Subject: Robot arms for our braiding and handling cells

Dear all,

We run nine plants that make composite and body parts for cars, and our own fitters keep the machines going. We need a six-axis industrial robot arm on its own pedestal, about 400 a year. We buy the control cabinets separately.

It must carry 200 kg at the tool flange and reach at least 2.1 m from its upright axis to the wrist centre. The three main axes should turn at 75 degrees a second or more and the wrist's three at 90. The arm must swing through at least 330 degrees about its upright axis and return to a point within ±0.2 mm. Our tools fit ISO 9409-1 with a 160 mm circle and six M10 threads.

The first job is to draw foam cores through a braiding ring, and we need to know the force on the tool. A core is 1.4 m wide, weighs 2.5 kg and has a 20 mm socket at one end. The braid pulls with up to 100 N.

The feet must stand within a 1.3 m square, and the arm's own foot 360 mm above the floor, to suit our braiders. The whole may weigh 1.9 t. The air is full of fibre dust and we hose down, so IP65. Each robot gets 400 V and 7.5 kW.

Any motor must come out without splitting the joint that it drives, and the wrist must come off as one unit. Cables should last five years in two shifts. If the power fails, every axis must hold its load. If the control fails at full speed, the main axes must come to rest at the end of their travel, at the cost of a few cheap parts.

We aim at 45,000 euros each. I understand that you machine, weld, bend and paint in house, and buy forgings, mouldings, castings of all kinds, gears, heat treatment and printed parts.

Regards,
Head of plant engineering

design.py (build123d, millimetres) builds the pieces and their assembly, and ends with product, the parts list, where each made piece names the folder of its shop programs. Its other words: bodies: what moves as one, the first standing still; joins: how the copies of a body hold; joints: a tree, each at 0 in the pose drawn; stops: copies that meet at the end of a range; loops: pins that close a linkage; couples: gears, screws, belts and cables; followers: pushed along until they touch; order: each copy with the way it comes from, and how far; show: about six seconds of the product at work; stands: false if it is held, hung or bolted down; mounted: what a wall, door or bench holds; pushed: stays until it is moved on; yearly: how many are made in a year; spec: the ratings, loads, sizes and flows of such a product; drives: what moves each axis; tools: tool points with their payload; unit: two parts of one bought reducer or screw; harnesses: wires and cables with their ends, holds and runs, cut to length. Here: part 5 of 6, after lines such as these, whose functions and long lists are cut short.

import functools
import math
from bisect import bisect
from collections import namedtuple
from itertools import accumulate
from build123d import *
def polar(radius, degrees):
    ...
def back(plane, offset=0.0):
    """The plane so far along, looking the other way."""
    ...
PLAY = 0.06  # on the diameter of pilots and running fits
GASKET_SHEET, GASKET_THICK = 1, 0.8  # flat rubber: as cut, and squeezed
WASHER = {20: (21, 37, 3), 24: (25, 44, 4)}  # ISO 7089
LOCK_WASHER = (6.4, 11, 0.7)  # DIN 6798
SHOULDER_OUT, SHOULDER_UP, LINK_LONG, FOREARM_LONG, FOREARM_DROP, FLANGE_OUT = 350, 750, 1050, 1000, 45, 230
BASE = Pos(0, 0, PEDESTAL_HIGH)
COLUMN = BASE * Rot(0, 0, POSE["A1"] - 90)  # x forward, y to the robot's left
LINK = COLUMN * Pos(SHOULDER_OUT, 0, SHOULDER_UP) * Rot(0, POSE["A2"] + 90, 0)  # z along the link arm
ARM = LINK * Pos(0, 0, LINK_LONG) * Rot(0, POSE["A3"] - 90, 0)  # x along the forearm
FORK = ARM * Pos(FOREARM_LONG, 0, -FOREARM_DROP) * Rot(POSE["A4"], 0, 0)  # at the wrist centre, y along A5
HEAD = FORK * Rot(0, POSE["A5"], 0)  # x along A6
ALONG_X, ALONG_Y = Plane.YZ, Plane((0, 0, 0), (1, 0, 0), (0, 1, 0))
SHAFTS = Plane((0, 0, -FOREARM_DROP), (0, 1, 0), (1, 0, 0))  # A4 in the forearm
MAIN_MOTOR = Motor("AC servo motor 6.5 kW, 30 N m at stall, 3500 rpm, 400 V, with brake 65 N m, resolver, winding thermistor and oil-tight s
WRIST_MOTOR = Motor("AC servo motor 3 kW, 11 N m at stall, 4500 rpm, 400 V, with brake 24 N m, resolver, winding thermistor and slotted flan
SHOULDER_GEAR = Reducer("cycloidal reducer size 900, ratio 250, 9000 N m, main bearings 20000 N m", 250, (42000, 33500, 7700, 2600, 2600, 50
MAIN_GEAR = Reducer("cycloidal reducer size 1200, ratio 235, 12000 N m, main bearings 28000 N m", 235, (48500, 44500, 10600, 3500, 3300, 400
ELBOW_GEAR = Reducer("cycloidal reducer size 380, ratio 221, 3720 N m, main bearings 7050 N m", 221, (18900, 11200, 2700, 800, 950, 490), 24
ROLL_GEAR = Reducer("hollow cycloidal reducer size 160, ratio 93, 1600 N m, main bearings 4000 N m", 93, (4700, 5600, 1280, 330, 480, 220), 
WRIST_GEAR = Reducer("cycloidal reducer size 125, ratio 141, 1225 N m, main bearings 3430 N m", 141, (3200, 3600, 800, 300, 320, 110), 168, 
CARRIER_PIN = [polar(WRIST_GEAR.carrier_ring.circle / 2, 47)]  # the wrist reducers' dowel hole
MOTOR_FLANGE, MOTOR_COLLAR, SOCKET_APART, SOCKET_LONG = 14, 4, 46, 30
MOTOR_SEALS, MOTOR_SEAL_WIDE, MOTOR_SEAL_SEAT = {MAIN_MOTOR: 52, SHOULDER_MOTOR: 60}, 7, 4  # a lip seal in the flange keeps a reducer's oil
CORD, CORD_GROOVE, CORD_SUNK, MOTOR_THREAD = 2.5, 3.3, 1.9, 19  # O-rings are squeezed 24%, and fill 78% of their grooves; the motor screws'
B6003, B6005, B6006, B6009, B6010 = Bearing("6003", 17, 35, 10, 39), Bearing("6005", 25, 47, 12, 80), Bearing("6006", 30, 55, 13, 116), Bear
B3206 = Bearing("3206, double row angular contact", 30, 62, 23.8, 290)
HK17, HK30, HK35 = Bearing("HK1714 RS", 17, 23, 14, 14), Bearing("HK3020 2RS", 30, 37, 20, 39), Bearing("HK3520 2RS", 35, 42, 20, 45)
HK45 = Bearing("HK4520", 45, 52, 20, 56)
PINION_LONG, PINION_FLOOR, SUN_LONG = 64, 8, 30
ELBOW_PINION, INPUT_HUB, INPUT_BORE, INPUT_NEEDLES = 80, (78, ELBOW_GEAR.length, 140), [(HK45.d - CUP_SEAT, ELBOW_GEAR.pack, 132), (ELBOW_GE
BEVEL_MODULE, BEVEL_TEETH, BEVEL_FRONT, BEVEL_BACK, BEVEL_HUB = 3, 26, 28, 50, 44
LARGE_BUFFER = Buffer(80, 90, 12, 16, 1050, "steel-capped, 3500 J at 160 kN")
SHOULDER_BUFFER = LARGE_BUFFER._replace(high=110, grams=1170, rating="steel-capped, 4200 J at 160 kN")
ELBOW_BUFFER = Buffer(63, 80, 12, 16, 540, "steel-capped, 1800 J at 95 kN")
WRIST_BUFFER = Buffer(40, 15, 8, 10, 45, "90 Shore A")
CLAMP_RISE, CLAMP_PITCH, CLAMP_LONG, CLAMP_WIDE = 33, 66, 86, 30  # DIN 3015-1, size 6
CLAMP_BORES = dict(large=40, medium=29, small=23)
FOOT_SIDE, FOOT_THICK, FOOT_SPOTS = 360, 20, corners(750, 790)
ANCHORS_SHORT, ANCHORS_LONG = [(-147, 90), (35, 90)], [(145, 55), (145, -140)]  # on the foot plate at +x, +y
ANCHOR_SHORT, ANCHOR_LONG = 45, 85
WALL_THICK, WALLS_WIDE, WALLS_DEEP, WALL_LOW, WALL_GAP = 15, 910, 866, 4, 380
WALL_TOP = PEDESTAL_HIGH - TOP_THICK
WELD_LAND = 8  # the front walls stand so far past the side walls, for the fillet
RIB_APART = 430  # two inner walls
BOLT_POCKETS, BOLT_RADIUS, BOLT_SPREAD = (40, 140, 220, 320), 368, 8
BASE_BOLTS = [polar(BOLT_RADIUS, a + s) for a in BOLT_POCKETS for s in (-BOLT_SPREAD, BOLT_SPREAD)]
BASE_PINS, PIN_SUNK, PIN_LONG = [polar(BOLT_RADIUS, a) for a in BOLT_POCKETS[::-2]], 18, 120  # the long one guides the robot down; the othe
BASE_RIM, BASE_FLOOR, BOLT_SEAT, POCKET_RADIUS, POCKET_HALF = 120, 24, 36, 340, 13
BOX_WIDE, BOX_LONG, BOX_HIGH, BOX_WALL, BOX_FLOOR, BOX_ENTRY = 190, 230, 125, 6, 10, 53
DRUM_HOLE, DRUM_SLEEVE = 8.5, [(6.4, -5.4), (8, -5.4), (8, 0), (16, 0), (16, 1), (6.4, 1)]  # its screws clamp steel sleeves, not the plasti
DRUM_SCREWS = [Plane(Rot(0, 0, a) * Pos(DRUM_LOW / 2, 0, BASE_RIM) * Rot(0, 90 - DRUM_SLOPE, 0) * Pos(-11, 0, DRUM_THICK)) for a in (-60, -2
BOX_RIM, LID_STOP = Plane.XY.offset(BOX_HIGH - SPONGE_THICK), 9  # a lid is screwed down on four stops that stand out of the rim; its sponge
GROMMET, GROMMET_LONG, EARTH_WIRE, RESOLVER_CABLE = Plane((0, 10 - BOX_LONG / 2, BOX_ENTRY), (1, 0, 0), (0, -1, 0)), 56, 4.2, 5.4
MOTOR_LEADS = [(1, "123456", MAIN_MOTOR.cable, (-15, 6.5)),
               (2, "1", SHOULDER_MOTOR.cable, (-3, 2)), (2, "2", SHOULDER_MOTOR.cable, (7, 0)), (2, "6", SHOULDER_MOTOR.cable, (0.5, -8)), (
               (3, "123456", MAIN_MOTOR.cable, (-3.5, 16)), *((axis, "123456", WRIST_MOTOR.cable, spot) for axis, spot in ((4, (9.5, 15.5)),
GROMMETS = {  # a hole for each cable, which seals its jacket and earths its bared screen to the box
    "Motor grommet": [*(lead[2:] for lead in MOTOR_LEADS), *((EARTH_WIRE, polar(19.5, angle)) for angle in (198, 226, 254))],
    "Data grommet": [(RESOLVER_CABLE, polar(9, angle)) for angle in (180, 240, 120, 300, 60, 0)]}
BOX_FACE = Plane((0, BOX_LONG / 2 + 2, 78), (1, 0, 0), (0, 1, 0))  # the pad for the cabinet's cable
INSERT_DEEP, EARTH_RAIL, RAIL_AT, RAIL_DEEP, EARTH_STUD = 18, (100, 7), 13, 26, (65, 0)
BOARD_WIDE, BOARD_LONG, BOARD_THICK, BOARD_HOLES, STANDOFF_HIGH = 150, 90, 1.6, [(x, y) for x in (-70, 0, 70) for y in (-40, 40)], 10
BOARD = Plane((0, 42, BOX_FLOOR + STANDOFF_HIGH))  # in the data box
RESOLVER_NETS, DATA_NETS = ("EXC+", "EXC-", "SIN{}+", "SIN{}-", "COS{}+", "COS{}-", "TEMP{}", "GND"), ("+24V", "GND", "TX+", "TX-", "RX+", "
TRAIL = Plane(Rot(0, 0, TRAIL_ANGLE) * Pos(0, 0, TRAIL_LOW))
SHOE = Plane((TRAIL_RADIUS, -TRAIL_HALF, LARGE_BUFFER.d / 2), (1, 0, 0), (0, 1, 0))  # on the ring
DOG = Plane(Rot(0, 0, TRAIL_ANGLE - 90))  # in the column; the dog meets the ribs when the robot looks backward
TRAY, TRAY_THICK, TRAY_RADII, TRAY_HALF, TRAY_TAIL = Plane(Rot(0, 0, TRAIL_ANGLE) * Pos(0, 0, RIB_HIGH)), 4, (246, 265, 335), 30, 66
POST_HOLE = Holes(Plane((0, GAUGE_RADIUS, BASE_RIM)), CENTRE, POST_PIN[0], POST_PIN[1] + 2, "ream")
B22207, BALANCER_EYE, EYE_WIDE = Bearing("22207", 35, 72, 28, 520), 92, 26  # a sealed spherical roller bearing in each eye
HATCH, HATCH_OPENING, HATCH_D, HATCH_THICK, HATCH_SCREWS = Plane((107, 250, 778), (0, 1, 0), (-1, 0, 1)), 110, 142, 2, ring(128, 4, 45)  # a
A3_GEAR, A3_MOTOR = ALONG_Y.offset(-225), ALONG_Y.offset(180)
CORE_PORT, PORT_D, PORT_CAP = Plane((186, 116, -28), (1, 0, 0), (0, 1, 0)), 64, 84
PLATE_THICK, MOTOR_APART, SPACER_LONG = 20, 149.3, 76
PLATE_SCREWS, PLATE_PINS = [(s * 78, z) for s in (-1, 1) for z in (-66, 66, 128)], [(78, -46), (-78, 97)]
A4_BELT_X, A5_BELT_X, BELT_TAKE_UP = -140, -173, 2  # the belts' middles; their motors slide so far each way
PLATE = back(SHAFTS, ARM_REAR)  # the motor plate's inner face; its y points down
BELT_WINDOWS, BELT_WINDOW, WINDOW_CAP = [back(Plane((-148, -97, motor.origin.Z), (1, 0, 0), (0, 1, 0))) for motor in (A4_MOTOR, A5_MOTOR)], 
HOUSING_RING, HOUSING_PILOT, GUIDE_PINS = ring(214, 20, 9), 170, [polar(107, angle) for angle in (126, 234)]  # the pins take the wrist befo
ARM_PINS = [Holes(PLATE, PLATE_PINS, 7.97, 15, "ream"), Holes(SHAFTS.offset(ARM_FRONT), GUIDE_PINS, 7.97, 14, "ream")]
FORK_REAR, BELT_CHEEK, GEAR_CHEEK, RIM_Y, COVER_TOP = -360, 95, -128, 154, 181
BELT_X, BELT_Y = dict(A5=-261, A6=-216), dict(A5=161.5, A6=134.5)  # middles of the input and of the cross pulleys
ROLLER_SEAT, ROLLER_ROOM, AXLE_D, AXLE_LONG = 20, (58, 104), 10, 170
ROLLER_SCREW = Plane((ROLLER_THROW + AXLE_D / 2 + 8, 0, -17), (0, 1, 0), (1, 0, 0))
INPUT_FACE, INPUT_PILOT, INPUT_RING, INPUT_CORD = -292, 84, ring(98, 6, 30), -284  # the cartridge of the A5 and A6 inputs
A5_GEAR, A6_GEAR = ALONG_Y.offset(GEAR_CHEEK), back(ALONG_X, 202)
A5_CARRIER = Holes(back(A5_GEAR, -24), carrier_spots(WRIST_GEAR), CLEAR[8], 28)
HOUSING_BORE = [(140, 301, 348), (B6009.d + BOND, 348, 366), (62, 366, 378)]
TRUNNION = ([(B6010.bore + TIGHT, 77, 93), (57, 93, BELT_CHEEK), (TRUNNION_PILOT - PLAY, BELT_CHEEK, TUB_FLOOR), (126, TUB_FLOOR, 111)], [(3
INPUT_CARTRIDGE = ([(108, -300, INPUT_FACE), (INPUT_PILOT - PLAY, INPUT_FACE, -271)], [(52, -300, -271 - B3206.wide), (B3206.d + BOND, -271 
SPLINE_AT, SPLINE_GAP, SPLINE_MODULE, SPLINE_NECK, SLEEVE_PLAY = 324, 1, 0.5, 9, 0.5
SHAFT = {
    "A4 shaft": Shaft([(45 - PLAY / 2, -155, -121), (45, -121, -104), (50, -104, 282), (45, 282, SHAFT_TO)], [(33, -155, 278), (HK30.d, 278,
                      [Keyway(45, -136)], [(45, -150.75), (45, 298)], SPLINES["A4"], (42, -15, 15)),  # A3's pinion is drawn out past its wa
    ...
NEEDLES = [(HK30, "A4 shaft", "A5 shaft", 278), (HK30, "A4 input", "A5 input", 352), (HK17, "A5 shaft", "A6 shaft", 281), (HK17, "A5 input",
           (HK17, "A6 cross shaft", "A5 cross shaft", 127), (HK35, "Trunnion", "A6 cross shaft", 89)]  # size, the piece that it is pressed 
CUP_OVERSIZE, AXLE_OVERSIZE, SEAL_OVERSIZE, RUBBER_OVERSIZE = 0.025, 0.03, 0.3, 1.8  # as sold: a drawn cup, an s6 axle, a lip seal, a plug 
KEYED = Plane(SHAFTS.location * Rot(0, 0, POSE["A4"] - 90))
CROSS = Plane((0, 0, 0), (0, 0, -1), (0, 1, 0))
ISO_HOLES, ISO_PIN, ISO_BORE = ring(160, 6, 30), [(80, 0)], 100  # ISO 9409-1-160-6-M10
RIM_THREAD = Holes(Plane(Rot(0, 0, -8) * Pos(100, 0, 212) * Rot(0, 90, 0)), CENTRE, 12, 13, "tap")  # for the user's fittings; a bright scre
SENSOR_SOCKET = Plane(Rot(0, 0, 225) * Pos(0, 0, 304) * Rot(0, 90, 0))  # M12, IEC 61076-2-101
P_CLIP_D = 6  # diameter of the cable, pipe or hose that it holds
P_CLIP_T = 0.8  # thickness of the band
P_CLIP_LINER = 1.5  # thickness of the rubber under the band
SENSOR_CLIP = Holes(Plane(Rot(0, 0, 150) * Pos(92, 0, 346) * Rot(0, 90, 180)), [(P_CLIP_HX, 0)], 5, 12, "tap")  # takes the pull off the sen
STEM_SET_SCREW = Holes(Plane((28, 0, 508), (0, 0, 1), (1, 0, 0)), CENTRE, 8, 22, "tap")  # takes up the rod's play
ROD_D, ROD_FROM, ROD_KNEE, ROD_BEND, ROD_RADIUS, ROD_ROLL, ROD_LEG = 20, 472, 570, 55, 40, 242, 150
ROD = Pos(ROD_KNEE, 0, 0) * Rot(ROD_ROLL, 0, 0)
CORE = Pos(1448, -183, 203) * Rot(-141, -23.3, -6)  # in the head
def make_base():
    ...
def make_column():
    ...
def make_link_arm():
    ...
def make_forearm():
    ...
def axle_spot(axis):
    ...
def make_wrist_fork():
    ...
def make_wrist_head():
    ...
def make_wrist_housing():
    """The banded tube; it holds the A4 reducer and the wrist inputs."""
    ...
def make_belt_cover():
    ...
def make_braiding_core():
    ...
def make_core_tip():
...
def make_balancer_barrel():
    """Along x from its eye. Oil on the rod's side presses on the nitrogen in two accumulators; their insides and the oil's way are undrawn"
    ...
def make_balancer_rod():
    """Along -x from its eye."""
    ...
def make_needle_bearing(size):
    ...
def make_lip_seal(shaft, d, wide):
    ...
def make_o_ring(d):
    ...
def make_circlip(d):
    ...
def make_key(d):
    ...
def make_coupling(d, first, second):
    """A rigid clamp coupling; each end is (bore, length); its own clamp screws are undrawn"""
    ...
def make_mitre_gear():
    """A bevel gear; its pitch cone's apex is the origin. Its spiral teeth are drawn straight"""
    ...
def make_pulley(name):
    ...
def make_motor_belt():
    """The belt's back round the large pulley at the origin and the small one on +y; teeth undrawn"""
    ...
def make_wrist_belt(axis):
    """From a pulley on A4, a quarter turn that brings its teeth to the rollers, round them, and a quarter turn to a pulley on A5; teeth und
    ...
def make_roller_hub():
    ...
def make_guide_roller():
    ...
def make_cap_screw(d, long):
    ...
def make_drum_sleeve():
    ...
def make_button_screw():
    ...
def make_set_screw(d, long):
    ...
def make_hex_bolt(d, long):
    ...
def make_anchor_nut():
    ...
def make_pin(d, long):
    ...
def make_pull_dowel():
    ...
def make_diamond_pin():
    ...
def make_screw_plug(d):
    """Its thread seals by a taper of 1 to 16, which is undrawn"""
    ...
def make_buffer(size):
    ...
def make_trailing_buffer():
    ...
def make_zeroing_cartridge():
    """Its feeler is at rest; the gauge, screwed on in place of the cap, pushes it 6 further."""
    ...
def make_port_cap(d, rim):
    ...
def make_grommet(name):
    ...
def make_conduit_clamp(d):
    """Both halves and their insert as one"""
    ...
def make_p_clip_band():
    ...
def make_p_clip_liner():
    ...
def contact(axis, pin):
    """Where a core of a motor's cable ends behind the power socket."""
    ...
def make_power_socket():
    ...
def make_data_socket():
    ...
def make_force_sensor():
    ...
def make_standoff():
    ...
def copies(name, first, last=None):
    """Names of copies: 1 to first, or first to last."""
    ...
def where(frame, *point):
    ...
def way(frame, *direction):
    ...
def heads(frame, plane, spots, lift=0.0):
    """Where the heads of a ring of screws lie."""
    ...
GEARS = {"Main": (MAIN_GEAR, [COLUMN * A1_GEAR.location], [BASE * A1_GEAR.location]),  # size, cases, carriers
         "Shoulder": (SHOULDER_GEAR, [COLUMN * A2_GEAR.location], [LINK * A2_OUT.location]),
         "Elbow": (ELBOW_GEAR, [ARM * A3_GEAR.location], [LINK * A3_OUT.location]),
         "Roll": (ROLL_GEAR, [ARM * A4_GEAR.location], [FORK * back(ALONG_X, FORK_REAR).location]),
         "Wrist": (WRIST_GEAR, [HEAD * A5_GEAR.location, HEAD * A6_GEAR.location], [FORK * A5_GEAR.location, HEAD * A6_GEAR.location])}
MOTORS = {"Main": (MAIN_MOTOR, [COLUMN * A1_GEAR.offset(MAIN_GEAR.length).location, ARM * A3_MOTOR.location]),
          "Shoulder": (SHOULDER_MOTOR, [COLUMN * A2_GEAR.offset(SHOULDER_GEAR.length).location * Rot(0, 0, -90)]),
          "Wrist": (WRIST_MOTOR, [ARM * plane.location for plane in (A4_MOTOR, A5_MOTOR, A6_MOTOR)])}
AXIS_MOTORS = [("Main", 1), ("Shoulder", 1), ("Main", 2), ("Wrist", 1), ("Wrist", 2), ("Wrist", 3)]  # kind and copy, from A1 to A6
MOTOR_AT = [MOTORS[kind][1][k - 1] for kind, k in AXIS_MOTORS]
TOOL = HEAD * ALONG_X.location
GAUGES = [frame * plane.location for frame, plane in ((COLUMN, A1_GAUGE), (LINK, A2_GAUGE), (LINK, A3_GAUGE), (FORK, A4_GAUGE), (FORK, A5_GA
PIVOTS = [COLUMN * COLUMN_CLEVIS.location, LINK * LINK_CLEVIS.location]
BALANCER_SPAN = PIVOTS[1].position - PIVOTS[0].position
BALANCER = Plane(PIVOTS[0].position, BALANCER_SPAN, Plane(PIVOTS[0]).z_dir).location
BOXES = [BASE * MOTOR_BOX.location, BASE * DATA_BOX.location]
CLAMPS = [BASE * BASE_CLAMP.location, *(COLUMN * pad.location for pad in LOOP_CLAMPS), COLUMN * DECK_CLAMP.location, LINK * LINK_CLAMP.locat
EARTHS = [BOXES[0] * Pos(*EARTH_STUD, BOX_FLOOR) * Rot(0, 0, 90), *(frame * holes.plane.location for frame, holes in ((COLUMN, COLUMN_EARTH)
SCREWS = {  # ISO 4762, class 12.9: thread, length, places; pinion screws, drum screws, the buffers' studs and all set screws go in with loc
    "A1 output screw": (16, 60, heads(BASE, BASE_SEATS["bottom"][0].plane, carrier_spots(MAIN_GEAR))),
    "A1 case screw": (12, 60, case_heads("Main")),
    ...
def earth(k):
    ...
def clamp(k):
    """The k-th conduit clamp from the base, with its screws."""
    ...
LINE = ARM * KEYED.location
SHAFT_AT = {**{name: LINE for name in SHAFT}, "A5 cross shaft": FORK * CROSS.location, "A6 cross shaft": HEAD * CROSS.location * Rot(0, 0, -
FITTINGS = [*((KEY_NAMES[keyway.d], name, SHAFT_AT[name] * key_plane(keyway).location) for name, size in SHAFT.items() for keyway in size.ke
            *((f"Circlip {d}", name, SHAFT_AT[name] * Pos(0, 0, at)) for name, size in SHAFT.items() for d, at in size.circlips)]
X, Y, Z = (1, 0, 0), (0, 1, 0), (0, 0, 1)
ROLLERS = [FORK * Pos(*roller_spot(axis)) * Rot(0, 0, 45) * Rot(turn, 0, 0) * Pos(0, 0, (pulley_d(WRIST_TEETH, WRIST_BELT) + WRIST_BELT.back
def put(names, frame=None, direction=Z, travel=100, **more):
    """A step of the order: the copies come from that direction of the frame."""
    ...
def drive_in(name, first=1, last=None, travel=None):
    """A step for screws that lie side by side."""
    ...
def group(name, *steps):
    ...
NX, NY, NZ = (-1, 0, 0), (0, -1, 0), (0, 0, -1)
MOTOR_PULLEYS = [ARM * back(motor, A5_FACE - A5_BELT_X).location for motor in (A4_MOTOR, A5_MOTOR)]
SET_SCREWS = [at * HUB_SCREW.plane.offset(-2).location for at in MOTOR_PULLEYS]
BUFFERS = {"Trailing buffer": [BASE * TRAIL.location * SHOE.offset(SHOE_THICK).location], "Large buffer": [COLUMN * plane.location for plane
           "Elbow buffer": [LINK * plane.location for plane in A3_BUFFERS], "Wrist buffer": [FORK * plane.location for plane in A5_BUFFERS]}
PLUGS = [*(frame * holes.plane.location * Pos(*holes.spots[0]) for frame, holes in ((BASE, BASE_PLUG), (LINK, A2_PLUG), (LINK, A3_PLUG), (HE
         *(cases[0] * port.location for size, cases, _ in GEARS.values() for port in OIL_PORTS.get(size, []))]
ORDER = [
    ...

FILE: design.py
    group("core", put("Braiding core-1"), put("Core tip-1", HEAD * CORE), put("Core rod-1", HEAD * ROD * Rot(0, ROD_BEND, 0), NX, 120), drive_in("Core screw")),
    put("@core", HEAD, X), drive_in("Rod screw"), put("Stem set screw-1", TOOL, X, 30),
]

BEARING_SEATS = {  # housing and shaft of each copy
    6009: [("Forearm", "A4 shaft"), ("Forearm", "A4 shaft"), ("Wrist housing", "A4 input")], 6006: [("Motor plate", "A5 shaft")], 6005: [("A6 input pulley", "A5 input")],
    6003: [("Gear cap", "A5 cross shaft")], 6010: [("Wrist head", "Trunnion")], 3206: [("Wrist head", "A6 cross shaft"), ("Bearing cartridge", "A6 bevel shaft"), ("Input cartridge", "A5 input")]}
BONDED = [(f"Bearing {size} outer-{k}", f"{housing}-1") for size, seats in BEARING_SEATS.items() for k, (housing, _) in enumerate(seats, 1)]

PRESSED = [
    *((f"Bearing {size} inner-{k}", f"{shaft}-1") for size, seats in BEARING_SEATS.items() for k, (_, shaft) in enumerate(seats, 1)),
    ("Needle bearing 30-1", "A4 shaft-1"), ("Needle bearing 30-2", "A4 input-1"), ("Needle bearing 17-1", "A5 shaft-1"), ("Needle bearing 17-2", "A5 input-1"), ("Needle bearing 17-3", "A6 cross shaft-1"),
    ("Needle bearing 35-1", "Trunnion-1"), ("Needle bearing 45-1", "Elbow reducer case-1"), ("Gauge post-1", "Base-1"), ("Carrier pin-1", "Wrist fork-1"), *((name, "Forearm-1") for kind in ("Window cap", "Plate pin", "Guide pin") for name in copies(kind, 2)),
    ("Shaft seal-1", "Elbow reducer case-1"), ("Shaft seal-2", "Wrist housing-1"), ("Port cap-1", "Forearm-1"), ("Flange pin-1", "Tool flange-1"),  # the last is only m6 in H7, and shut in
    *((name, "Wrist fork-1") for name in copies("Roller axle", 2)), ("Base pin-1", "Top plate-1"), ("Diamond pin-1", "Top plate-1"), *((f"{name}-1", "Base-1") for name in GROMMETS),
]
WELDED = [  # MAG fillet welds
    *((wall, "Top plate-1") for wall in copies("Side wall", 4) + copies("Front wall", 2)), *((f"Side wall-{k}", wall) for k in (1, 4) for wall in copies("Front wall", 2)),
    *((f"Foot plate-{k}", f"Front wall-{2 - k % 2}") for k in (1, 2, 3, 4)), *((f"Foot plate-{k}", f"Side wall-{1 if k < 3 else 4}") for k in (1, 2, 3, 4)), ("Stop shoe-1", "Stop ring-1"),
]

# ================================================================ wiring
# The controller is a cabinet of its own, with the fuses, six inverters, brake outputs, contactors and stop circuit. It reaches the robot by two cables:
# Power socket: for each axis three phases (400 V; at stall 29 A in A2, 18 A in A1 and A3 and 8.5 A in A4 to A6, for seconds 2.5 times that), earth, and the brake's 24 V, 1.2 A,
# on its own screened cable of four cores and a brake pair to the motor's M23 socket; A2 has three screened single cables, an earth wire and a brake cable to an M40.
# Each screen is earthed at both ends: in the plug's shell and in the box's grommet.
# Data socket: 24 V, 0.5 A and RS-422 to the resolver board. The board makes 12 V (excitation, 0.2 A) and 3.3 V (0.1 A), and reads each
# motor's resolver and thermistor over a screened cable of four pairs from its M17 socket.
# Earth: each motor's goes to the rail on the power socket's frame. Motor box, column, link arm and forearm each have a wire from the power socket's earth terminals; base and pedestal have the earth bolt.
MOTOR_CORES = {"1": ("U", "black", None), "2": ("V", "brown", None), "6": ("W", "grey", None), "3": ("PE", "green-yellow", 0),  # net, colour, amps unless the motor's; the third contact is the leading earth
               "4": ("BRAKE+", "red 0.5 mm2", 1.2), "5": ("BRAKE-", "blue 0.5 mm2", 1.2)}
PAIR_COLOURS = ("white", "brown", "green", "yellow", "grey", "pink", "blue", "red")
AXIS_SIZES = [MOTORS[kind][0] for kind, _ in AXIS_MOTORS]
PLUG_EXITS = {(1, -1): (-1, -1, 0), (1, 1): (-1, -1, 0), (2, -1): (-1, 0, -0.1)}  # of the angled plugs
CLIP_EYE = TOOL * SENSOR_CLIP.plane.offset(P_CLIP_D / 2 + P_CLIP_LINER + P_CLIP_T).location


def motor_end(axis, side):
    (kind, k), size, frame = AXIS_MOTORS[axis - 1], AXIS_SIZES[axis - 1], MOTOR_AT[axis - 1]
    angled = {"exit": way(frame, *PLUG_EXITS[axis, side])} if (axis, side) in PLUG_EXITS else {}
    mouth = frame * socket_mouth(size, side).location
    return {"on": f"{kind} motor housing-{k}", "by": f"M{size.plug} 6" if side < 0 else "M17 8", "at": where(mouth, 0, 0, 0), "out": way(mouth, *Z), "fitted_in_place": True, "keyed": "by its length", **angled}


def entry(name, k):
    """The k-th hole of a box's grommet."""
    face = BOXES[list(GROMMETS).index(name)] * GROMMET.location
    return {"by": f"{name}-1", **breakout(face, (*GROMMETS[name][k - 1][1], GROMMET_LONG / 2), Z)}


def socket_end(axis, pins):
    face = BOXES[0] * BOX_FACE.location
    middle = sum((Vector(contact(axis, pin)) for pin in pins), Vector()) / len(pins)
    return {"on": "Power socket-1", "by": "ferrule", "at": where(face, *middle), "out": way(face, *NZ), "pins": {pin: where(face, *contact(axis, pin)) for pin in pins}}


def motor_cable(k):
    """The k-th cable from the power socket."""
    axis, pins, d, _ = MOTOR_LEADS[k - 1]
    size = AXIS_SIZES[axis - 1]
    kind = {"123456": f"4G{size.wire}+2x0.5 screened", "45": "2x0.5", "3": f"1x{size.wire}"}.get(pins, f"1x{size.wire} screened")
    return {"kind": f"{kind} robot cable 600 V", "d": d, "from": f"x{k}", "to": f"m{axis}",
            "cores": [[net if net == "PE" else f"A{axis} {net}", pin, pin, colour, size.amps if amps is None else amps] for pin, (net, colour, amps) in MOTOR_CORES.items() if pin in pins]}


def ring_end(k):
    return {"on": earth(k)[1], "by": "ring M6", "at": where(EARTHS[k - 1], 0, 0, LOCK_WASHER[2]), "out": way(EARTHS[k - 1], *X), "row": way(EARTHS[k - 1], *Z)}


def clamped(k, sense=1):
    return {"by": clamp(k)[0], "at": where(CLAMPS[k - 1], 0, 0, CLAMP_RISE), "along": way(CLAMPS[k - 1], 0, sense, 0)}


def breakout(frame, at, along):
    return {"at": where(frame, *at), "along": way(frame, *along)}


def wrapped(*via):
    return {"via": list(via), "cover": "sleeve"}


def through(frame, *points):
    return [where(frame, *point) for point in points]


def round_a1(frame, *places):
    """Points at (radius, angle, height) about A1."""
    return [where(frame, *polar(radius, angle), z) for radius, angle, z in places]


HARNESSES = [
    {"name": "Cable set", "after": "Clamp screw-16",
     "ends": {**{f"x{k}": socket_end(*lead[:2]) for k, lead in enumerate(MOTOR_LEADS, 1)},
              **{name: end for k in range(1, 7) for name, end in ((f"m{k}", motor_end(k, -1)), (f"j{k}", {"board": "Resolver board-1", "ref": f"J{k}", "fitted_in_place": True, "keyed": "numbered sleeves"}), (f"r{k}", motor_end(k, 1)))},
              **{f"pe{k}": {"on": "Power socket-1", "by": "ferrule", "at": where(BOXES[0] * BOX_FACE.location, -51, 20 - 8 * k, -INSERT_DEEP), "out": list(NY)} for k in (2, 3, 4)}, **{f"e{k}": ring_end(k) for k in (2, 3, 4)}},
     "holds": {**{f"p{k}": entry("Motor grommet", k) for k in range(1, 14)}, **{f"d{k}": entry("Data grommet", k) for k in range(1, 7)}, "data": breakout(BASE, (-80, 305, 72), (0.6, -0.8, 0)),
               **{f"c{k}": clamped(k) for k in range(1, 9)},
               "base": breakout(BASE, (182, 218, 68), (0.75, -0.66, 0)), "deck": breakout(COLUMN, (-135, -215, 425), (0.85, -0.5, 0.25)), "arm": breakout(ARM, (141, 60, 144), (-0.74, 0.66, 0.08))},
     "runs": [*([f"x{k}", inside, f"p{k}", outside, "base"]
                for k, (inside, outside) in enumerate(((235, 213), (240, 207), (238, 203), (238, 206), (230, 211), (243, 204), (230, 209), (230, 203), (235, 198), (235, 198)), 1)),
              *([f"pe{k}", 245, f"p{k + 9}", 222, *through(BASE, (112, 280, 34)), "base"] for k in (2, 3, 4)),
              *([f"j{k}", inside, f"d{k}", outside, "data"] for k, (inside, outside) in enumerate(((140, 100), (135, 100), (135, 95), (130, 96), (140, 100), (140, 95)), 1)),
              wrapped("data", 296, *through(BASE, (0, 275, 66), (100, 270, 60)), "base"),
              wrapped("base", 252, *round_a1(BASE, (290, 26, 65)), "c1"), ["deck", 72, "e2"], ["c6", 105, "e3"], ["arm", 216, *through(ARM, (80, 170, 130)), "e4"],
              wrapped("c1", 1580, *round_a1(BASE, *((284, a, 50) for a in (-33, -66, -99, -131)), (284, -148, 86), (284, -156, 172), (284, -148, 258), (284, -131, 294), (275, -96, 294), (266, -61, 294)), "c2"),
              wrapped("c2", 260, *round_a1(COLUMN, (256, 139, 307)), "c3"),
              wrapped("c3", 343, *round_a1(COLUMN, (252, 195, 335), (252, 218, 385)), "deck"),
              ["deck", 170, "m1"], ["deck", 215, "r1"],
              *(wrapped("deck", long, *through(COLUMN, (-30, -250, 490 + up), (95, -205, 505 + up), (155, -90, 480 + up), (130, 30, 465 + up), (88, 115, 485 + up), (77, 190, 515 + up), *last), end)
                for end, long, up, last in (("m2", 975, 0, [(110, 255, 580)]), ("r2", 1080, 12, [(70, 255, 600), (85, 255, 700)]))),
              ["deck", 115, "c4"],
              wrapped("c4", 800, *through(COLUMN, (200, -270, 440), (345, -290, 540), (375, -330, 720)), "c5"),
              wrapped("c5", 665, *through(LINK, (0, -330, 400), (0, -292, 700)), "c6"),
              wrapped("c6", 1190, *through(LINK, (0, -350, LINK_LONG - 110), (160, -530, LINK_LONG - 130), (360, -300, LINK_LONG - 70)), "c7"),
              wrapped("c7", 114, "arm"), ["arm", 294, *through(ARM, (60, 180, 145)), "m3"], ["arm", 274, *through(ARM, (75, 185, 140)), "r3"],
              wrapped("arm", 304, *through(ARM, (60, 115, 152), (-50, 132, 146)), "c8"),
              ["c8", 86, "m4"], ["c8", 115, "r4"],
              ["c8", 455, *through(ARM, (-215, 150, 30), (-185, 135, -100)), "m5"], ["c8", 430, *through(ARM, (-205, 135, 40), (-200, 120, -160)), "r5"],
              ["c8", 275, *through(ARM, (-240, 135, 40)), "m6"], ["c8", 315, *through(ARM, (-240, 150, 10)), "r6"]],
     "wires": [["PE", f"pe{k}.1", f"e{k}.1", "4 mm2 green-yellow flex"] for k in (2, 3, 4)],
     "cables": [*(motor_cable(k) for k in range(1, len(MOTOR_LEADS) + 1)),
                *({"kind": "8x0.14 screened robot cable, twisted pairs", "d": RESOLVER_CABLE, "from": f"j{k}", "to": f"r{k}",
                   "cores": [[net.format(k), str(pin), str(pin), colour, 0.05] for pin, (net, colour) in enumerate(zip(RESOLVER_NETS, PAIR_COLOURS), 1)]} for k in range(1, 7))]},
    {"name": "Data lead", "after": "Board screw-6",
     "ends": {"board": {"board": "Resolver board-1", "ref": "J7"}, "socket": {"on": "Data socket-1", "by": "solder", "at": where(BOXES[1] * BOX_FACE.location, 0, 0, -16), "out": list(NY), "row": list(X), "pitch": 2.5}},
     "runs": [{"via": ["board", 125, *through(BOXES[1], (45, 55, 75), (10, 65, 80)), "socket"], "cover": "twisted"}],
     "wires": [[net, f"board.{pin}", f"socket.{pin}", f"AWG24 {colour}", 0.5 if pin < 3 else 0.05] for pin, (net, colour) in enumerate(zip(DATA_NETS, ("red", "black", *PAIR_COLOURS)), 1)]},
    {"name": "Sensor lead", "after": "Clip screw-1",  # it goes on from the clip to the cell's teaching computer, and is drawn no further
     "ends": {"sensor": {"on": "Force sensor-1", "by": "M12 8", "at": where(TOOL * SENSOR_SOCKET.location, 0, 0, 104), "out": way(TOOL * SENSOR_SOCKET.location, *Z), "exit": way(TOOL * SENSOR_SOCKET.location, -1, -3, 0)},
              "cell": {"by": "open", "body": "flange", "at": where(CLIP_EYE, 0, 30, 0), "out": way(CLIP_EYE, *NY)}},
     "holds": {"clip": {"by": "P-clip liner-1", **breakout(CLIP_EYE, (0, 0, 0), Y)}},
     "runs": [["sensor", 160, "clip", 30, "cell"]],
     "cables": [{"kind": "6x0.25 screened robot cable, twisted pairs", "d": P_CLIP_D, "from": "sensor", "to": "cell",
                 "cores": [[f"SENSOR {net}", str(pin), str(pin), colour, 0.25 if pin < 3 else 0.05] for pin, (net, colour) in enumerate(zip(DATA_NETS, PAIR_COLOURS), 1)]}]},
    {"name": "Earth lead", "after": "Earth screw-1",
     "ends": {"socket": {"on": "Power socket-1", "by": "ferrule", "at": where(BOXES[0] * BOX_FACE.location, 50, 5, -INSERT_DEEP), "out": list(NY)},
              "stud": ring_end(1)},
     "runs": [["socket", 115, "stud"]], "wires": [["PE", "socket.1", "stud.1", "10 mm2 green-yellow flex"]]},
]

if __name__ == "__main__":
    def gear_copies(kind, make, on_carrier, *places):
        size, cases, carriers = GEARS[kind]
        return [frame * at * make(size) for frame in (carriers if on_carrier else cases) for at in places or [Pos()]]

    def discs(kind):
        pack = GEARS[kind][0].pack
        return gear_copies(kind, make_reducer_disc, True, *(Pos(0, 0, (OUTPUT_WEB + share * (DISCS_END - OUTPUT_WEB)) * pack) * Rot(turn, 0, 0) for share, turn in ((0.25, 0), (0.75, 180))))

    def cranks(kind):
        return gear_copies(kind, make_reducer_crank, True, *(Pos(*spot) for spot in crank_spots(GEARS[kind][0])))

    def main_bearings(kind):
        return gear_copies(kind, make_main_bearing, False, *(Pos(0, 0, share * GEARS[kind][0].pack) for share in (0.2, DISCS_END)))

    def gear_seals(kind):
        return gear_copies(kind, lambda size: make_lip_seal(size.carrier - PLAY, size.bore, 6), False, Pos(0, 0, 8))

    def output_rings(kind):
        return gear_copies(kind, lambda size: make_o_ring(size.output_seal), True, Pos(0, 0, CORD_SUNK / 2))

    def case_rings(kind):
        return gear_copies(kind, lambda size: make_o_ring(size.case_seal), False, Pos(0, 0, case_face(GEARS[kind][0]) - CORD_SUNK / 2))

    def motor_copies(kind, make, *places):
        size, frames = MOTORS[kind]
        return [frame * at * make(size) for frame in frames for at in places or [Pos()]]

    def motor_bearings(kind):
        return motor_copies(kind, lambda size: make_ring(size.shaft + 6 + PLAY, 2 * size.shaft, 10), *(Pos(0, 0, z) for z in motor_places(MOTORS[kind][0])[2]))

    def motor_seals(kind):
        return motor_copies(kind, lambda size: make_lip_seal(size.shaft + 6, MOTOR_SEALS[size], MOTOR_SEAL_WIDE), back(Plane.XY, MOTOR_SEAL_SEAT).location)

    def screw_copies(name):
        d, long, places = SCREWS[name]
        return [at * make_cap_screw(d, long) for at in places]

    def anchors(spots):
        return [Pos(x + math.copysign(1, x) * u, y + math.copysign(1, y) * v) for x, y in FOOT_SPOTS for u, v in spots]

    def fitted(piece):
        return [at for name, _, at in FITTINGS if name == piece]

    def needles(size):
        return [SHAFT_AT[shaft] * Pos(0, 0, at) * make_needle_bearing(size) for cup, _, shaft, at in NEEDLES if cup is size]

    at_6009 = [LINE * Pos(0, 0, x) for x in (-120, 282, 350)]
    at_6006 = [LINE * Pos(0, 0, -206)]
    at_6005 = [LINE * Pos(0, 0, SHAFT["A5 input"].outside[-1][1])]
    at_6003 = [FORK * CROSS.offset(-126).location]
    at_6010 = [FORK * CROSS.offset(TRUNNION[0][0][1]).location]
    at_3206 = [SHAFT_AT[name] * Pos(0, 0, BEVEL_BACK) for name in ("A6 cross shaft", "A6 bevel shaft")] + [LINE * Pos(0, 0, FOREARM_LONG + INPUT_CARTRIDGE[1][1][1])]
    side_walls = [Plane.YZ.offset(x).location for x in ((WALL_THICK - WALLS_WIDE) / 2 + WELD_LAND, -RIB_APART / 2, RIB_APART / 2, (WALLS_WIDE - WALL_THICK) / 2 - WELD_LAND)]
    assembly = Compound(children=[
        *[Pos(x, y, FOOT_THICK / 2) * Rot(180 * (y < 0), 180 * (x < 0), 0) * make_foot_plate() for x, y in FOOT_SPOTS],  # Foot plate
        *[Plane.XZ.offset(side * (WALLS_DEEP - WALL_THICK) / 2).location * make_front_wall() for side in (1, -1)],  # Front wall
        *[at * make_side_wall() for at in side_walls],  # Side wall
        Pos(0, 0, WALL_TOP) * make_top_plate(),  # Top plate-1
        *[at * make_pin(20, ANCHOR_SHORT) for at in anchors(ANCHORS_SHORT)],  # Short anchor
        *[at * make_pin(20, ANCHOR_LONG) for at in anchors(ANCHORS_LONG)],  # Long anchor
        *[at * Pos(0, 0, FOOT_THICK) * make_ring(*WASHER[20]) for at in anchors(ANCHORS_SHORT + ANCHORS_LONG)],  # Anchor washer
        *[at * Pos(0, 0, FOOT_THICK + WASHER[20][2]) * make_anchor_nut() for at in anchors(ANCHORS_SHORT + ANCHORS_LONG)],  # Anchor nut
        *[at * make_hex_bolt(16, 16) for at in heads(side_walls[3], EARTH_HOLE.plane, EARTH_HOLE.spots)],  # Earth bolt
        BASE * make_base(),  # Base-1
        BASE * Pos(*BASE_PINS[0], -PIN_SUNK) * make_pin(16, PIN_LONG),  # Base pin-1
        BASE * Pos(*BASE_PINS[1], -PIN_SUNK) * Rot(0, 0, BOLT_POCKETS[1]) * make_diamond_pin(),  # Diamond pin-1
        *[BASE * Pos(*spot, BOLT_SEAT) * make_ring(*WASHER[24]) for spot in BASE_BOLTS],  # Base washer
        *[BASE * Pos(*spot, BOLT_SEAT + WASHER[24][2]) * make_hex_bolt(24, 65) for spot in BASE_BOLTS],  # Base bolt
        *[BASE * Rot(0, 0, turn) * make_drum() for turn in (0, 180)],  # Drum
        BASE * TRAIL.location * make_stop_ring(),  # Stop ring-1
        BASE * TRAIL.location * SHOE.location * make_stop_shoe(),  # Stop shoe-1
        BUFFERS["Trailing buffer"][0] * Pos(0, 0, LARGE_BUFFER.high) * make_stop_cap(),  # Stop cap-1
        BASE * TRAY.location * make_cable_tray(),  # Cable tray-1
        COLUMN * DOG.location * DOG_FLAT.location * make_stop_dog(),  # Stop dog-1
        BASE * POST_HOLE.plane.location * make_gauge_post(),  # Gauge post-1
        *[at * make_gauge_holder() for at in GAUGES[3::2]],  # Gauge holder
        *[BASE * plane.location * make_drum_sleeve() for plane in DRUM_SCREWS],  # Drum sleeve
        *[BASE * plane.offset(DRUM_SLEEVE[-1][1]).location * make_button_screw() for plane in DRUM_SCREWS],  # Drum screw
        *[box * Pos(0, 0, -GASKET_THICK) * make_box_pad() for box in BOXES],  # Box pad
        BOXES[0] * make_motor_box(),  # Motor box-1
        BOXES[1] * make_data_box(),  # Data box-1
        *[box * BOX_RIM.location * make_box_gasket() for box in BOXES],  # Box gasket
        *[box * Pos(0, 0, BOX_HIGH) * make_box_lid() for box in BOXES],  # Box lid
        BOXES[0] * GROMMET.location * make_grommet("Motor grommet"),  # Motor grommet-1
        BOXES[1] * GROMMET.location * make_grommet("Data grommet"),  # Data grommet-1
        BOXES[0] * BOX_FACE.location * make_power_socket(),  # Power socket-1
        BOXES[1] * BOX_FACE.location * make_data_socket(),  # Data socket-1
        *[at * make_ring(*LOCK_WASHER) for at in EARTHS],  # Earth lock washer
        *[at * make_standoff() for at in heads(BOXES[1], BOARD, BOARD_HOLES, -STANDOFF_HIGH)],  # Standoff
        BOXES[1] * BOARD.location * make_resolver_board(),  # Resolver board-1
        COLUMN * make_column(),  # Column-1
        COLUMN * HATCH.location * make_hatch(),  # Hatch-1
        LINK * make_link_arm(),  # Link arm-1
        BALANCER * make_balancer_barrel(),  # Balancer barrel-1
        BALANCER * Pos(BALANCER_SPAN.length, 0, 0) * make_balancer_rod(),  # Balancer rod-1
        *[at * Pos(0, 0, -B22207.wide / 2) * make_inner_ring(B22207) for at in PIVOTS],  # Balancer bearing
        *[at * make_balancer_pin() for at in PIVOTS],  # Balancer pin
        ARM * make_forearm(),  # Forearm-1
        ARM * CORE_PORT.location * make_port_cap(PORT_D, PORT_CAP),  # Port cap-1
        *[ARM * window.location * make_port_cap(BELT_WINDOW, WINDOW_CAP) for window in BELT_WINDOWS],  # Window cap
        *[at * make_pin(8, 30) for at in heads(ARM, PLATE, PLATE_PINS, -ARM_PINS[0].depth)],  # Plate pin
        *[at * make_pin(8, 50) for at in heads(ARM, ARM_PINS[1].plane, GUIDE_PINS, -ARM_PINS[1].depth)],  # Guide pin
        ARM * PLATE.location * make_motor_plate(),  # Motor plate-1
        ARM * PLATE.offset(PLATE_THICK).location * make_motor_spacer(),  # Motor spacer-1
        ARM * SHAFTS.location * make_wrist_housing(),  # Wrist housing-1
        FORK * make_wrist_fork(),  # Wrist fork-1
        FORK * ALONG_Y.offset(RIM_Y).location * make_cover_gasket(),  # Cover gasket-1
        FORK * ALONG_Y.location * make_belt_cover(),  # Belt cover-1
        FORK * ALONG_Y.location * make_trunnion(),  # Trunnion-1
        FORK * ALONG_Y.location * make_gear_cap(),  # Gear cap-1
        FORK * A5_CARRIER.plane.location * make_pressure_ring(),  # Pressure ring-1
        *[at * make_pull_dowel() for at in heads(FORK, A5_GEAR, CARRIER_PIN, -21)],  # Carrier pin
        FORK * ALONG_X.location * make_input_cartridge(),  # Input cartridge-1
        FORK * ALONG_X.offset(INPUT_CORD).location * make_o_ring(INPUT_PILOT - 4),  # Input O-ring-1
        FORK * A5_CARRIER.plane.offset(-CORD_SUNK / 2).location * make_o_ring(WRIST_GEAR.centre),  # Gear cap O-ring-1
        HEAD * make_wrist_head(),  # Wrist head-1
        TOOL * make_bearing_cartridge(),  # Bearing cartridge-1
        TOOL * make_tool_flange(),  # Tool flange-1
        TOOL * RIM_THREAD.plane.location * make_set_screw(12, 12),  # Blanking screw-1
        *gear_copies("Main", make_reducer_case, False),  # Main reducer case
        *gear_copies("Main", make_reducer_carrier, True),  # Main reducer carrier
        *discs("Main"),  # Main reducer disc
        *cranks("Main"),  # Main reducer crank
        *main_bearings("Main"),  # Main reducer main bearing
        *gear_seals("Main"),  # Main reducer seal
        *output_rings("Main"),  # Main output O-ring
        *case_rings("Main"),  # Main case O-ring
        *gear_copies("Shoulder", make_reducer_case, False),  # Shoulder reducer case
        *gear_copies("Shoulder", make_reducer_carrier, True),  # Shoulder reducer carrier
        *discs("Shoulder"),  # Shoulder reducer disc
        *cranks("Shoulder"),  # Shoulder reducer crank
        *main_bearings("Shoulder"),  # Shoulder reducer main bearing
        *gear_seals("Shoulder"),  # Shoulder reducer seal
        *output_rings("Shoulder"),  # Shoulder output O-ring
        *case_rings("Shoulder"),  # Shoulder case O-ring
        *gear_copies("Elbow", make_reducer_case, False),  # Elbow reducer case
        *gear_copies("Elbow", make_reducer_carrier, True),  # Elbow reducer carrier
        *discs("Elbow"),  # Elbow reducer disc
        *cranks("Elbow"),  # Elbow reducer crank
        *main_bearings("Elbow"),  # Elbow reducer main bearing
        *gear_seals("Elbow"),  # Elbow reducer seal
        *output_rings("Elbow"),  # Elbow output O-ring
        *gear_copies("Roll", make_reducer_case, False),  # Roll reducer case
        *gear_copies("Roll", make_reducer_carrier, True),  # Roll reducer carrier
        *discs("Roll"),  # Roll reducer disc
        *cranks("Roll"),  # Roll reducer crank
        *main_bearings("Roll"),  # Roll reducer main bearing
        *gear_seals("Roll"),  # Roll reducer seal
        *output_rings("Roll"),  # Roll output O-ring
        *case_rings("Roll"),  # Roll case O-ring
        *gear_copies("Wrist", make_reducer_case, False),  # Wrist reducer case
        *gear_copies("Wrist", make_reducer_carrier, True),  # Wrist reducer carrier
        *discs("Wrist"),  # Wrist reducer disc
        *cranks("Wrist"),  # Wrist reducer crank
        *main_bearings("Wrist"),  # Wrist reducer main bearing
        *gear_seals("Wrist"),  # Wrist reducer seal
        *output_rings("Wrist"),  # Wrist output O-ring
        *case_rings("Wrist"),  # Wrist case O-ring
        *motor_copies("Main", make_motor_housing),  # Main motor housing
        *motor_copies("Main", make_motor_stator),  # Main motor stator
        *motor_copies("Main", make_motor_rotor),  # Main motor rotor
        *motor_copies("Main", make_motor_brake),  # Main motor brake
        *motor_copies("Main", make_motor_resolver),  # Main motor resolver
        *motor_bearings("Main"),  # Main motor bearing
        *motor_seals("Main"),  # Main motor seal
        *motor_copies("Shoulder", make_motor_housing),  # Shoulder motor housing
        *motor_copies("Shoulder", make_motor_stator),  # Shoulder motor stator
        *motor_copies("Shoulder", make_motor_rotor),  # Shoulder motor rotor
        *motor_copies("Shoulder", make_motor_brake),  # Shoulder motor brake
        *motor_copies("Shoulder", make_motor_resolver),  # Shoulder motor resolver
        *motor_bearings("Shoulder"),  # Shoulder motor bearing
        *motor_seals("Shoulder"),  # Shoulder motor seal
        *motor_copies("Wrist", make_motor_housing),  # Wrist motor housing
        *motor_copies("Wrist", make_motor_stator),  # Wrist motor stator
        *motor_copies("Wrist", make_motor_rotor),  # Wrist motor rotor
        *motor_copies("Wrist", make_motor_brake),  # Wrist motor brake

        *motor_copies("Wrist", make_motor_resolver),  # Wrist motor resolver
        *motor_bearings("Wrist"),  # Wrist motor bearing
        MOTOR_AT[0] * Pos(0, 0, -MOTOR_COLLAR - PINION_LONG) * make_pinion(MAIN_GEAR),  # Main reducer pinion-1
        MOTOR_AT[1] * Pos(0, 0, -MOTOR_COLLAR - PINION_LONG) * make_pinion(SHOULDER_GEAR),  # Shoulder reducer pinion-1
        SHAFT_AT["A3 shaft"] * Pos(0, 0, SHAFT["A3 shaft"].outside[0][1] - PINION_FLOOR) * make_pinion(ELBOW_GEAR),  # Elbow reducer pinion-1
        LINE * Pos(0, 0, SHAFT["A4 input"].circlips[-1][1] - SUN_LONG) * make_pinion(ROLL_GEAR),  # Roll reducer pinion-1
        *[SHAFT_AT[name] * Pos(0, 0, SHAFT[name].circlips[k][1] - SUN_LONG) * make_pinion(WRIST_GEAR) for name, k in (("A5 cross shaft", 2), ("A6 bevel shaft", 1))],  # Wrist reducer pinion
        SHAFT_AT["A4 shaft"] * make_shaft("A4 shaft"),  # A4 shaft-1
        SHAFT_AT["A5 shaft"] * make_shaft("A5 shaft"),  # A5 shaft-1
        SHAFT_AT["A6 shaft"] * make_shaft("A6 shaft"),  # A6 shaft-1
        SHAFT_AT["A4 input"] * make_shaft("A4 input"),  # A4 input-1
        SHAFT_AT["A5 input"] * make_shaft("A5 input"),  # A5 input-1
        SHAFT_AT["A6 input"] * make_shaft("A6 input"),  # A6 input-1
        SHAFT_AT["A5 cross shaft"] * make_shaft("A5 cross shaft"),  # A5 cross shaft-1
        SHAFT_AT["A6 cross shaft"] * make_shaft("A6 cross shaft"),  # A6 cross shaft-1
        SHAFT_AT["A6 bevel shaft"] * make_shaft("A6 bevel shaft"),  # A6 bevel shaft-1
        SHAFT_AT["A3 shaft"] * make_shaft("A3 shaft"),  # A3 shaft-1
        LINE * Pos(0, 0, SPLINE_AT) * make_spline_sleeve("A4"),  # A4 sleeve-1
        LINE * Pos(0, 0, SPLINE_AT) * make_spline_sleeve("A5"),  # A5 sleeve-1
        LINE * Pos(0, 0, SPLINE_AT) * make_spline_sleeve("A6"),  # A6 sleeve-1
        *[at * make_pulley("Motor pulley") for at in MOTOR_PULLEYS],  # Motor pulley
        ARM * back(KEYED, A4_BELT_X).location * make_pulley("A4 shaft pulley"),  # A4 shaft pulley-1
        ARM * back(KEYED, A5_BELT_X).location * make_pulley("A5 shaft pulley"),  # A5 shaft pulley-1
        LINE * Pos(0, 0, FOREARM_LONG + BELT_X["A5"]) * make_pulley("A5 input pulley"),  # A5 input pulley-1
        LINE * Pos(0, 0, FOREARM_LONG + BELT_X["A6"]) * make_pulley("A6 input pulley"),  # A6 input pulley-1
        SHAFT_AT["A5 cross shaft"] * Pos(0, 0, BELT_Y["A5"]) * make_pulley("A5 cross pulley"),  # A5 cross pulley-1
        SHAFT_AT["A6 cross shaft"] * Pos(0, 0, BELT_Y["A6"]) * make_pulley("A6 cross pulley"),  # A6 cross pulley-1
        *[at * make_set_screw(5, 8) for at in SET_SCREWS],  # Pulley set screw
        *[SHAFT_AT[name] * make_mitre_gear() for name in ("A6 cross shaft", "A6 bevel shaft")],  # Mitre gear
        MOTOR_AT[2] * Pos(0, 0, -MAIN_MOTOR.shaft_long) * make_coupling(56, (32, 30), (32, 30)),  # Elbow coupling-1
        MOTOR_AT[5] * Pos(0, 0, -WRIST_MOTOR.shaft_long - 1) * make_coupling(50, (17, 20), (24, 30)),  # Wrist coupling-1
        *[ARM * SHAFTS.offset(x).location * Rot(0, 0, turn) * make_motor_belt() for x, turn in ((A4_BELT_X, 0), (A5_BELT_X, 180))],  # Motor belt
        FORK * make_wrist_belt("A5"),  # A5 belt-1
        FORK * make_wrist_belt("A6"),  # A6 belt-1
        *[at * make_roller_hub() for at in ROLLERS],  # Roller hub
        *[at * ROLLER_SCREW.location * make_set_screw(5, 8) for at in ROLLERS],  # Hub set screw
        *[at * make_guide_roller() for at in ROLLERS],  # Guide roller
        *[FORK * Pos(*axle_spot(axis), -AXLE_LONG / 2) * make_pin(AXLE_D + AXLE_OVERSIZE, AXLE_LONG) for axis in BELT_X],  # Roller axle
        *[at * make_inner_ring(B6009) for at in at_6009],  # Bearing 6009 inner
        *[at * make_outer_ring(B6009) for at in at_6009],  # Bearing 6009 outer
        *[at * make_inner_ring(B6006) for at in at_6006],  # Bearing 6006 inner
        *[at * make_outer_ring(B6006) for at in at_6006],  # Bearing 6006 outer
        *[at * make_inner_ring(B6005) for at in at_6005],  # Bearing 6005 inner
        *[at * make_outer_ring(B6005) for at in at_6005],  # Bearing 6005 outer
        *[at * make_inner_ring(B6003) for at in at_6003],  # Bearing 6003 inner
        *[at * make_outer_ring(B6003) for at in at_6003],  # Bearing 6003 outer
        *[at * make_inner_ring(B6010) for at in at_6010],  # Bearing 6010 inner
        *[at * make_outer_ring(B6010) for at in at_6010],  # Bearing 6010 outer
        *[at * make_inner_ring(B3206) for at in at_3206],  # Bearing 3206 inner
        *[at * make_outer_ring(B3206) for at in at_3206],  # Bearing 3206 outer
        *needles(HK17),  # Needle bearing 17
        *needles(HK30),  # Needle bearing 30
        *needles(HK35),  # Needle bearing 35
        ARM * A3_GEAR.offset(INPUT_NEEDLES).location * make_needle_bearing(HK45),  # Needle bearing 45-1
        *[at * make_circlip(17) for at in fitted("Circlip 17")],  # Circlip 17
        *[at * make_circlip(25) for at in fitted("Circlip 25")],  # Circlip 25
        *[at * make_circlip(30) for at in fitted("Circlip 30")],  # Circlip 30
        *[at * make_circlip(35) for at in fitted("Circlip 35")],  # Circlip 35
        *[at * make_circlip(45) for at in fitted("Circlip 45")],  # Circlip 45
        *[at * make_key(17) for at in fitted("Small key")],  # Small key
        *[at * make_key(30) for at in fitted("Flat key")],  # Flat key
        *[at * make_key(32) for at in fitted("Large key")],  # Large key
        *[at * make_lip_seal(45, 62 + SEAL_OVERSIZE, 8) for at in (ARM * back(A3_GEAR, INPUT_HUB[2]).location, LINE * Pos(0, 0, HOUSING_BORE[-1][2] - 8))],  # Shaft seal
        BUFFERS["Trailing buffer"][0] * make_trailing_buffer(),  # Trailing buffer-1
        *[at * make_buffer(SHOULDER_BUFFER) for at in BUFFERS["Large buffer"]],  # Large buffer
        *[at * make_buffer(ELBOW_BUFFER) for at in BUFFERS["Elbow buffer"]],  # Elbow buffer
        *[at * make_buffer(WRIST_BUFFER) for at in BUFFERS["Wrist buffer"]],  # Wrist buffer
        *[at * make_zeroing_cartridge() for at in GAUGES],  # Zeroing cartridge
        *[at * make_screw_plug(16) for at in PLUGS],  # Oil plug
        *[at * make_conduit_clamp(CLAMP_BORES["large"]) for at in CLAMPS[:3]],  # Large clamp
        *[at * make_conduit_clamp(CLAMP_BORES["medium"]) for at in CLAMPS[3:7]],  # Conduit clamp
        CLAMPS[7] * make_conduit_clamp(CLAMP_BORES["small"]),  # Small clamp-1
        TOOL * Pos(*ISO_PIN[0], FLANGE_OUT - 12) * make_pin(10, 24),  # Flange pin-1
        TOOL * make_sensor_plate(),  # Sensor plate-1
        TOOL * make_force_sensor(),  # Force sensor-1
        TOOL * make_core_holder(),  # Core holder-1
        TOOL * SENSOR_CLIP.plane.location * make_p_clip_band(),  # P-clip band-1
        TOOL * SENSOR_CLIP.plane.location * make_p_clip_liner(),  # P-clip liner-1
        TOOL * make_stem(),  # Stem-1
        TOOL * STEM_SET_SCREW.plane.offset(-2).location * make_set_screw(8, 16),  # Stem set screw-1
        HEAD * ROD * make_core_rod(),  # Core rod-1
        HEAD * CORE * make_braiding_core(),  # Braiding core-1
        HEAD * CORE * make_core_tip(),  # Core tip-1
        *screw_copies("A1 output screw"),  # A1 output screw
        *screw_copies("A1 case screw"),  # A1 case screw
        *screw_copies("Dog screw"),  # Dog screw
        *screw_copies("Tray screw"),  # Tray screw
        *screw_copies("Hatch screw"),  # Hatch screw
        *screw_copies("A2 case screw"),  # A2 case screw
        *screw_copies("A2 output screw"),  # A2 output screw
        *screw_copies("Balancer screw"),  # Balancer screw
        *screw_copies("A3 case screw"),  # A3 case screw
        *screw_copies("A3 output screw"),  # A3 output screw
        *screw_copies("A4 case screw"),  # A4 case screw
        *screw_copies("A4 output screw"),  # A4 output screw
        *screw_copies("A5 case screw"),  # A5 case screw
        *screw_copies("A5 output screw"),  # A5 output screw
        *screw_copies("A6 case screw"),  # A6 case screw
        *screw_copies("A6 output screw"),  # A6 output screw
        *screw_copies("Main motor screw"),  # Main motor screw
        *screw_copies("Wrist motor screw"),  # Wrist motor screw
        *screw_copies("Pinion screw"),  # Pinion screw
        *screw_copies("Housing screw"),  # Housing screw
        *screw_copies("Motor plate screw"),  # Motor plate screw
        *screw_copies("Spacer screw"),  # Spacer screw
        *screw_copies("Trunnion screw"),  # Trunnion screw
        *screw_copies("Gear cap screw"),  # Gear cap screw
        *screw_copies("Cartridge screw"),  # Cartridge screw
        *screw_copies("Input screw"),  # Input screw
        *screw_copies("Gauge screw"),  # Gauge screw
        *screw_copies("Cover screw"),  # Cover screw
        *screw_copies("Clamp screw"),  # Clamp screw
        *screw_copies("Box screw"),  # Box screw
        *screw_copies("Lid screw"),  # Lid screw
        *screw_copies("Socket screw"),  # Socket screw
        *screw_copies("Earth screw"),  # Earth screw
        *screw_copies("Board screw"),  # Board screw
        *screw_copies("Tool screw"),  # Tool screw
        *screw_copies("Sensor screw"),  # Sensor screw
        *screw_copies("Holder screw"),  # Holder screw
        *screw_copies("Stem screw"),  # Stem screw
        *screw_copies("Rod screw"),  # Rod screw
        *screw_copies("Clip screw"),  # Clip screw
        *screw_copies("Core screw"),  # Core screw
    ])
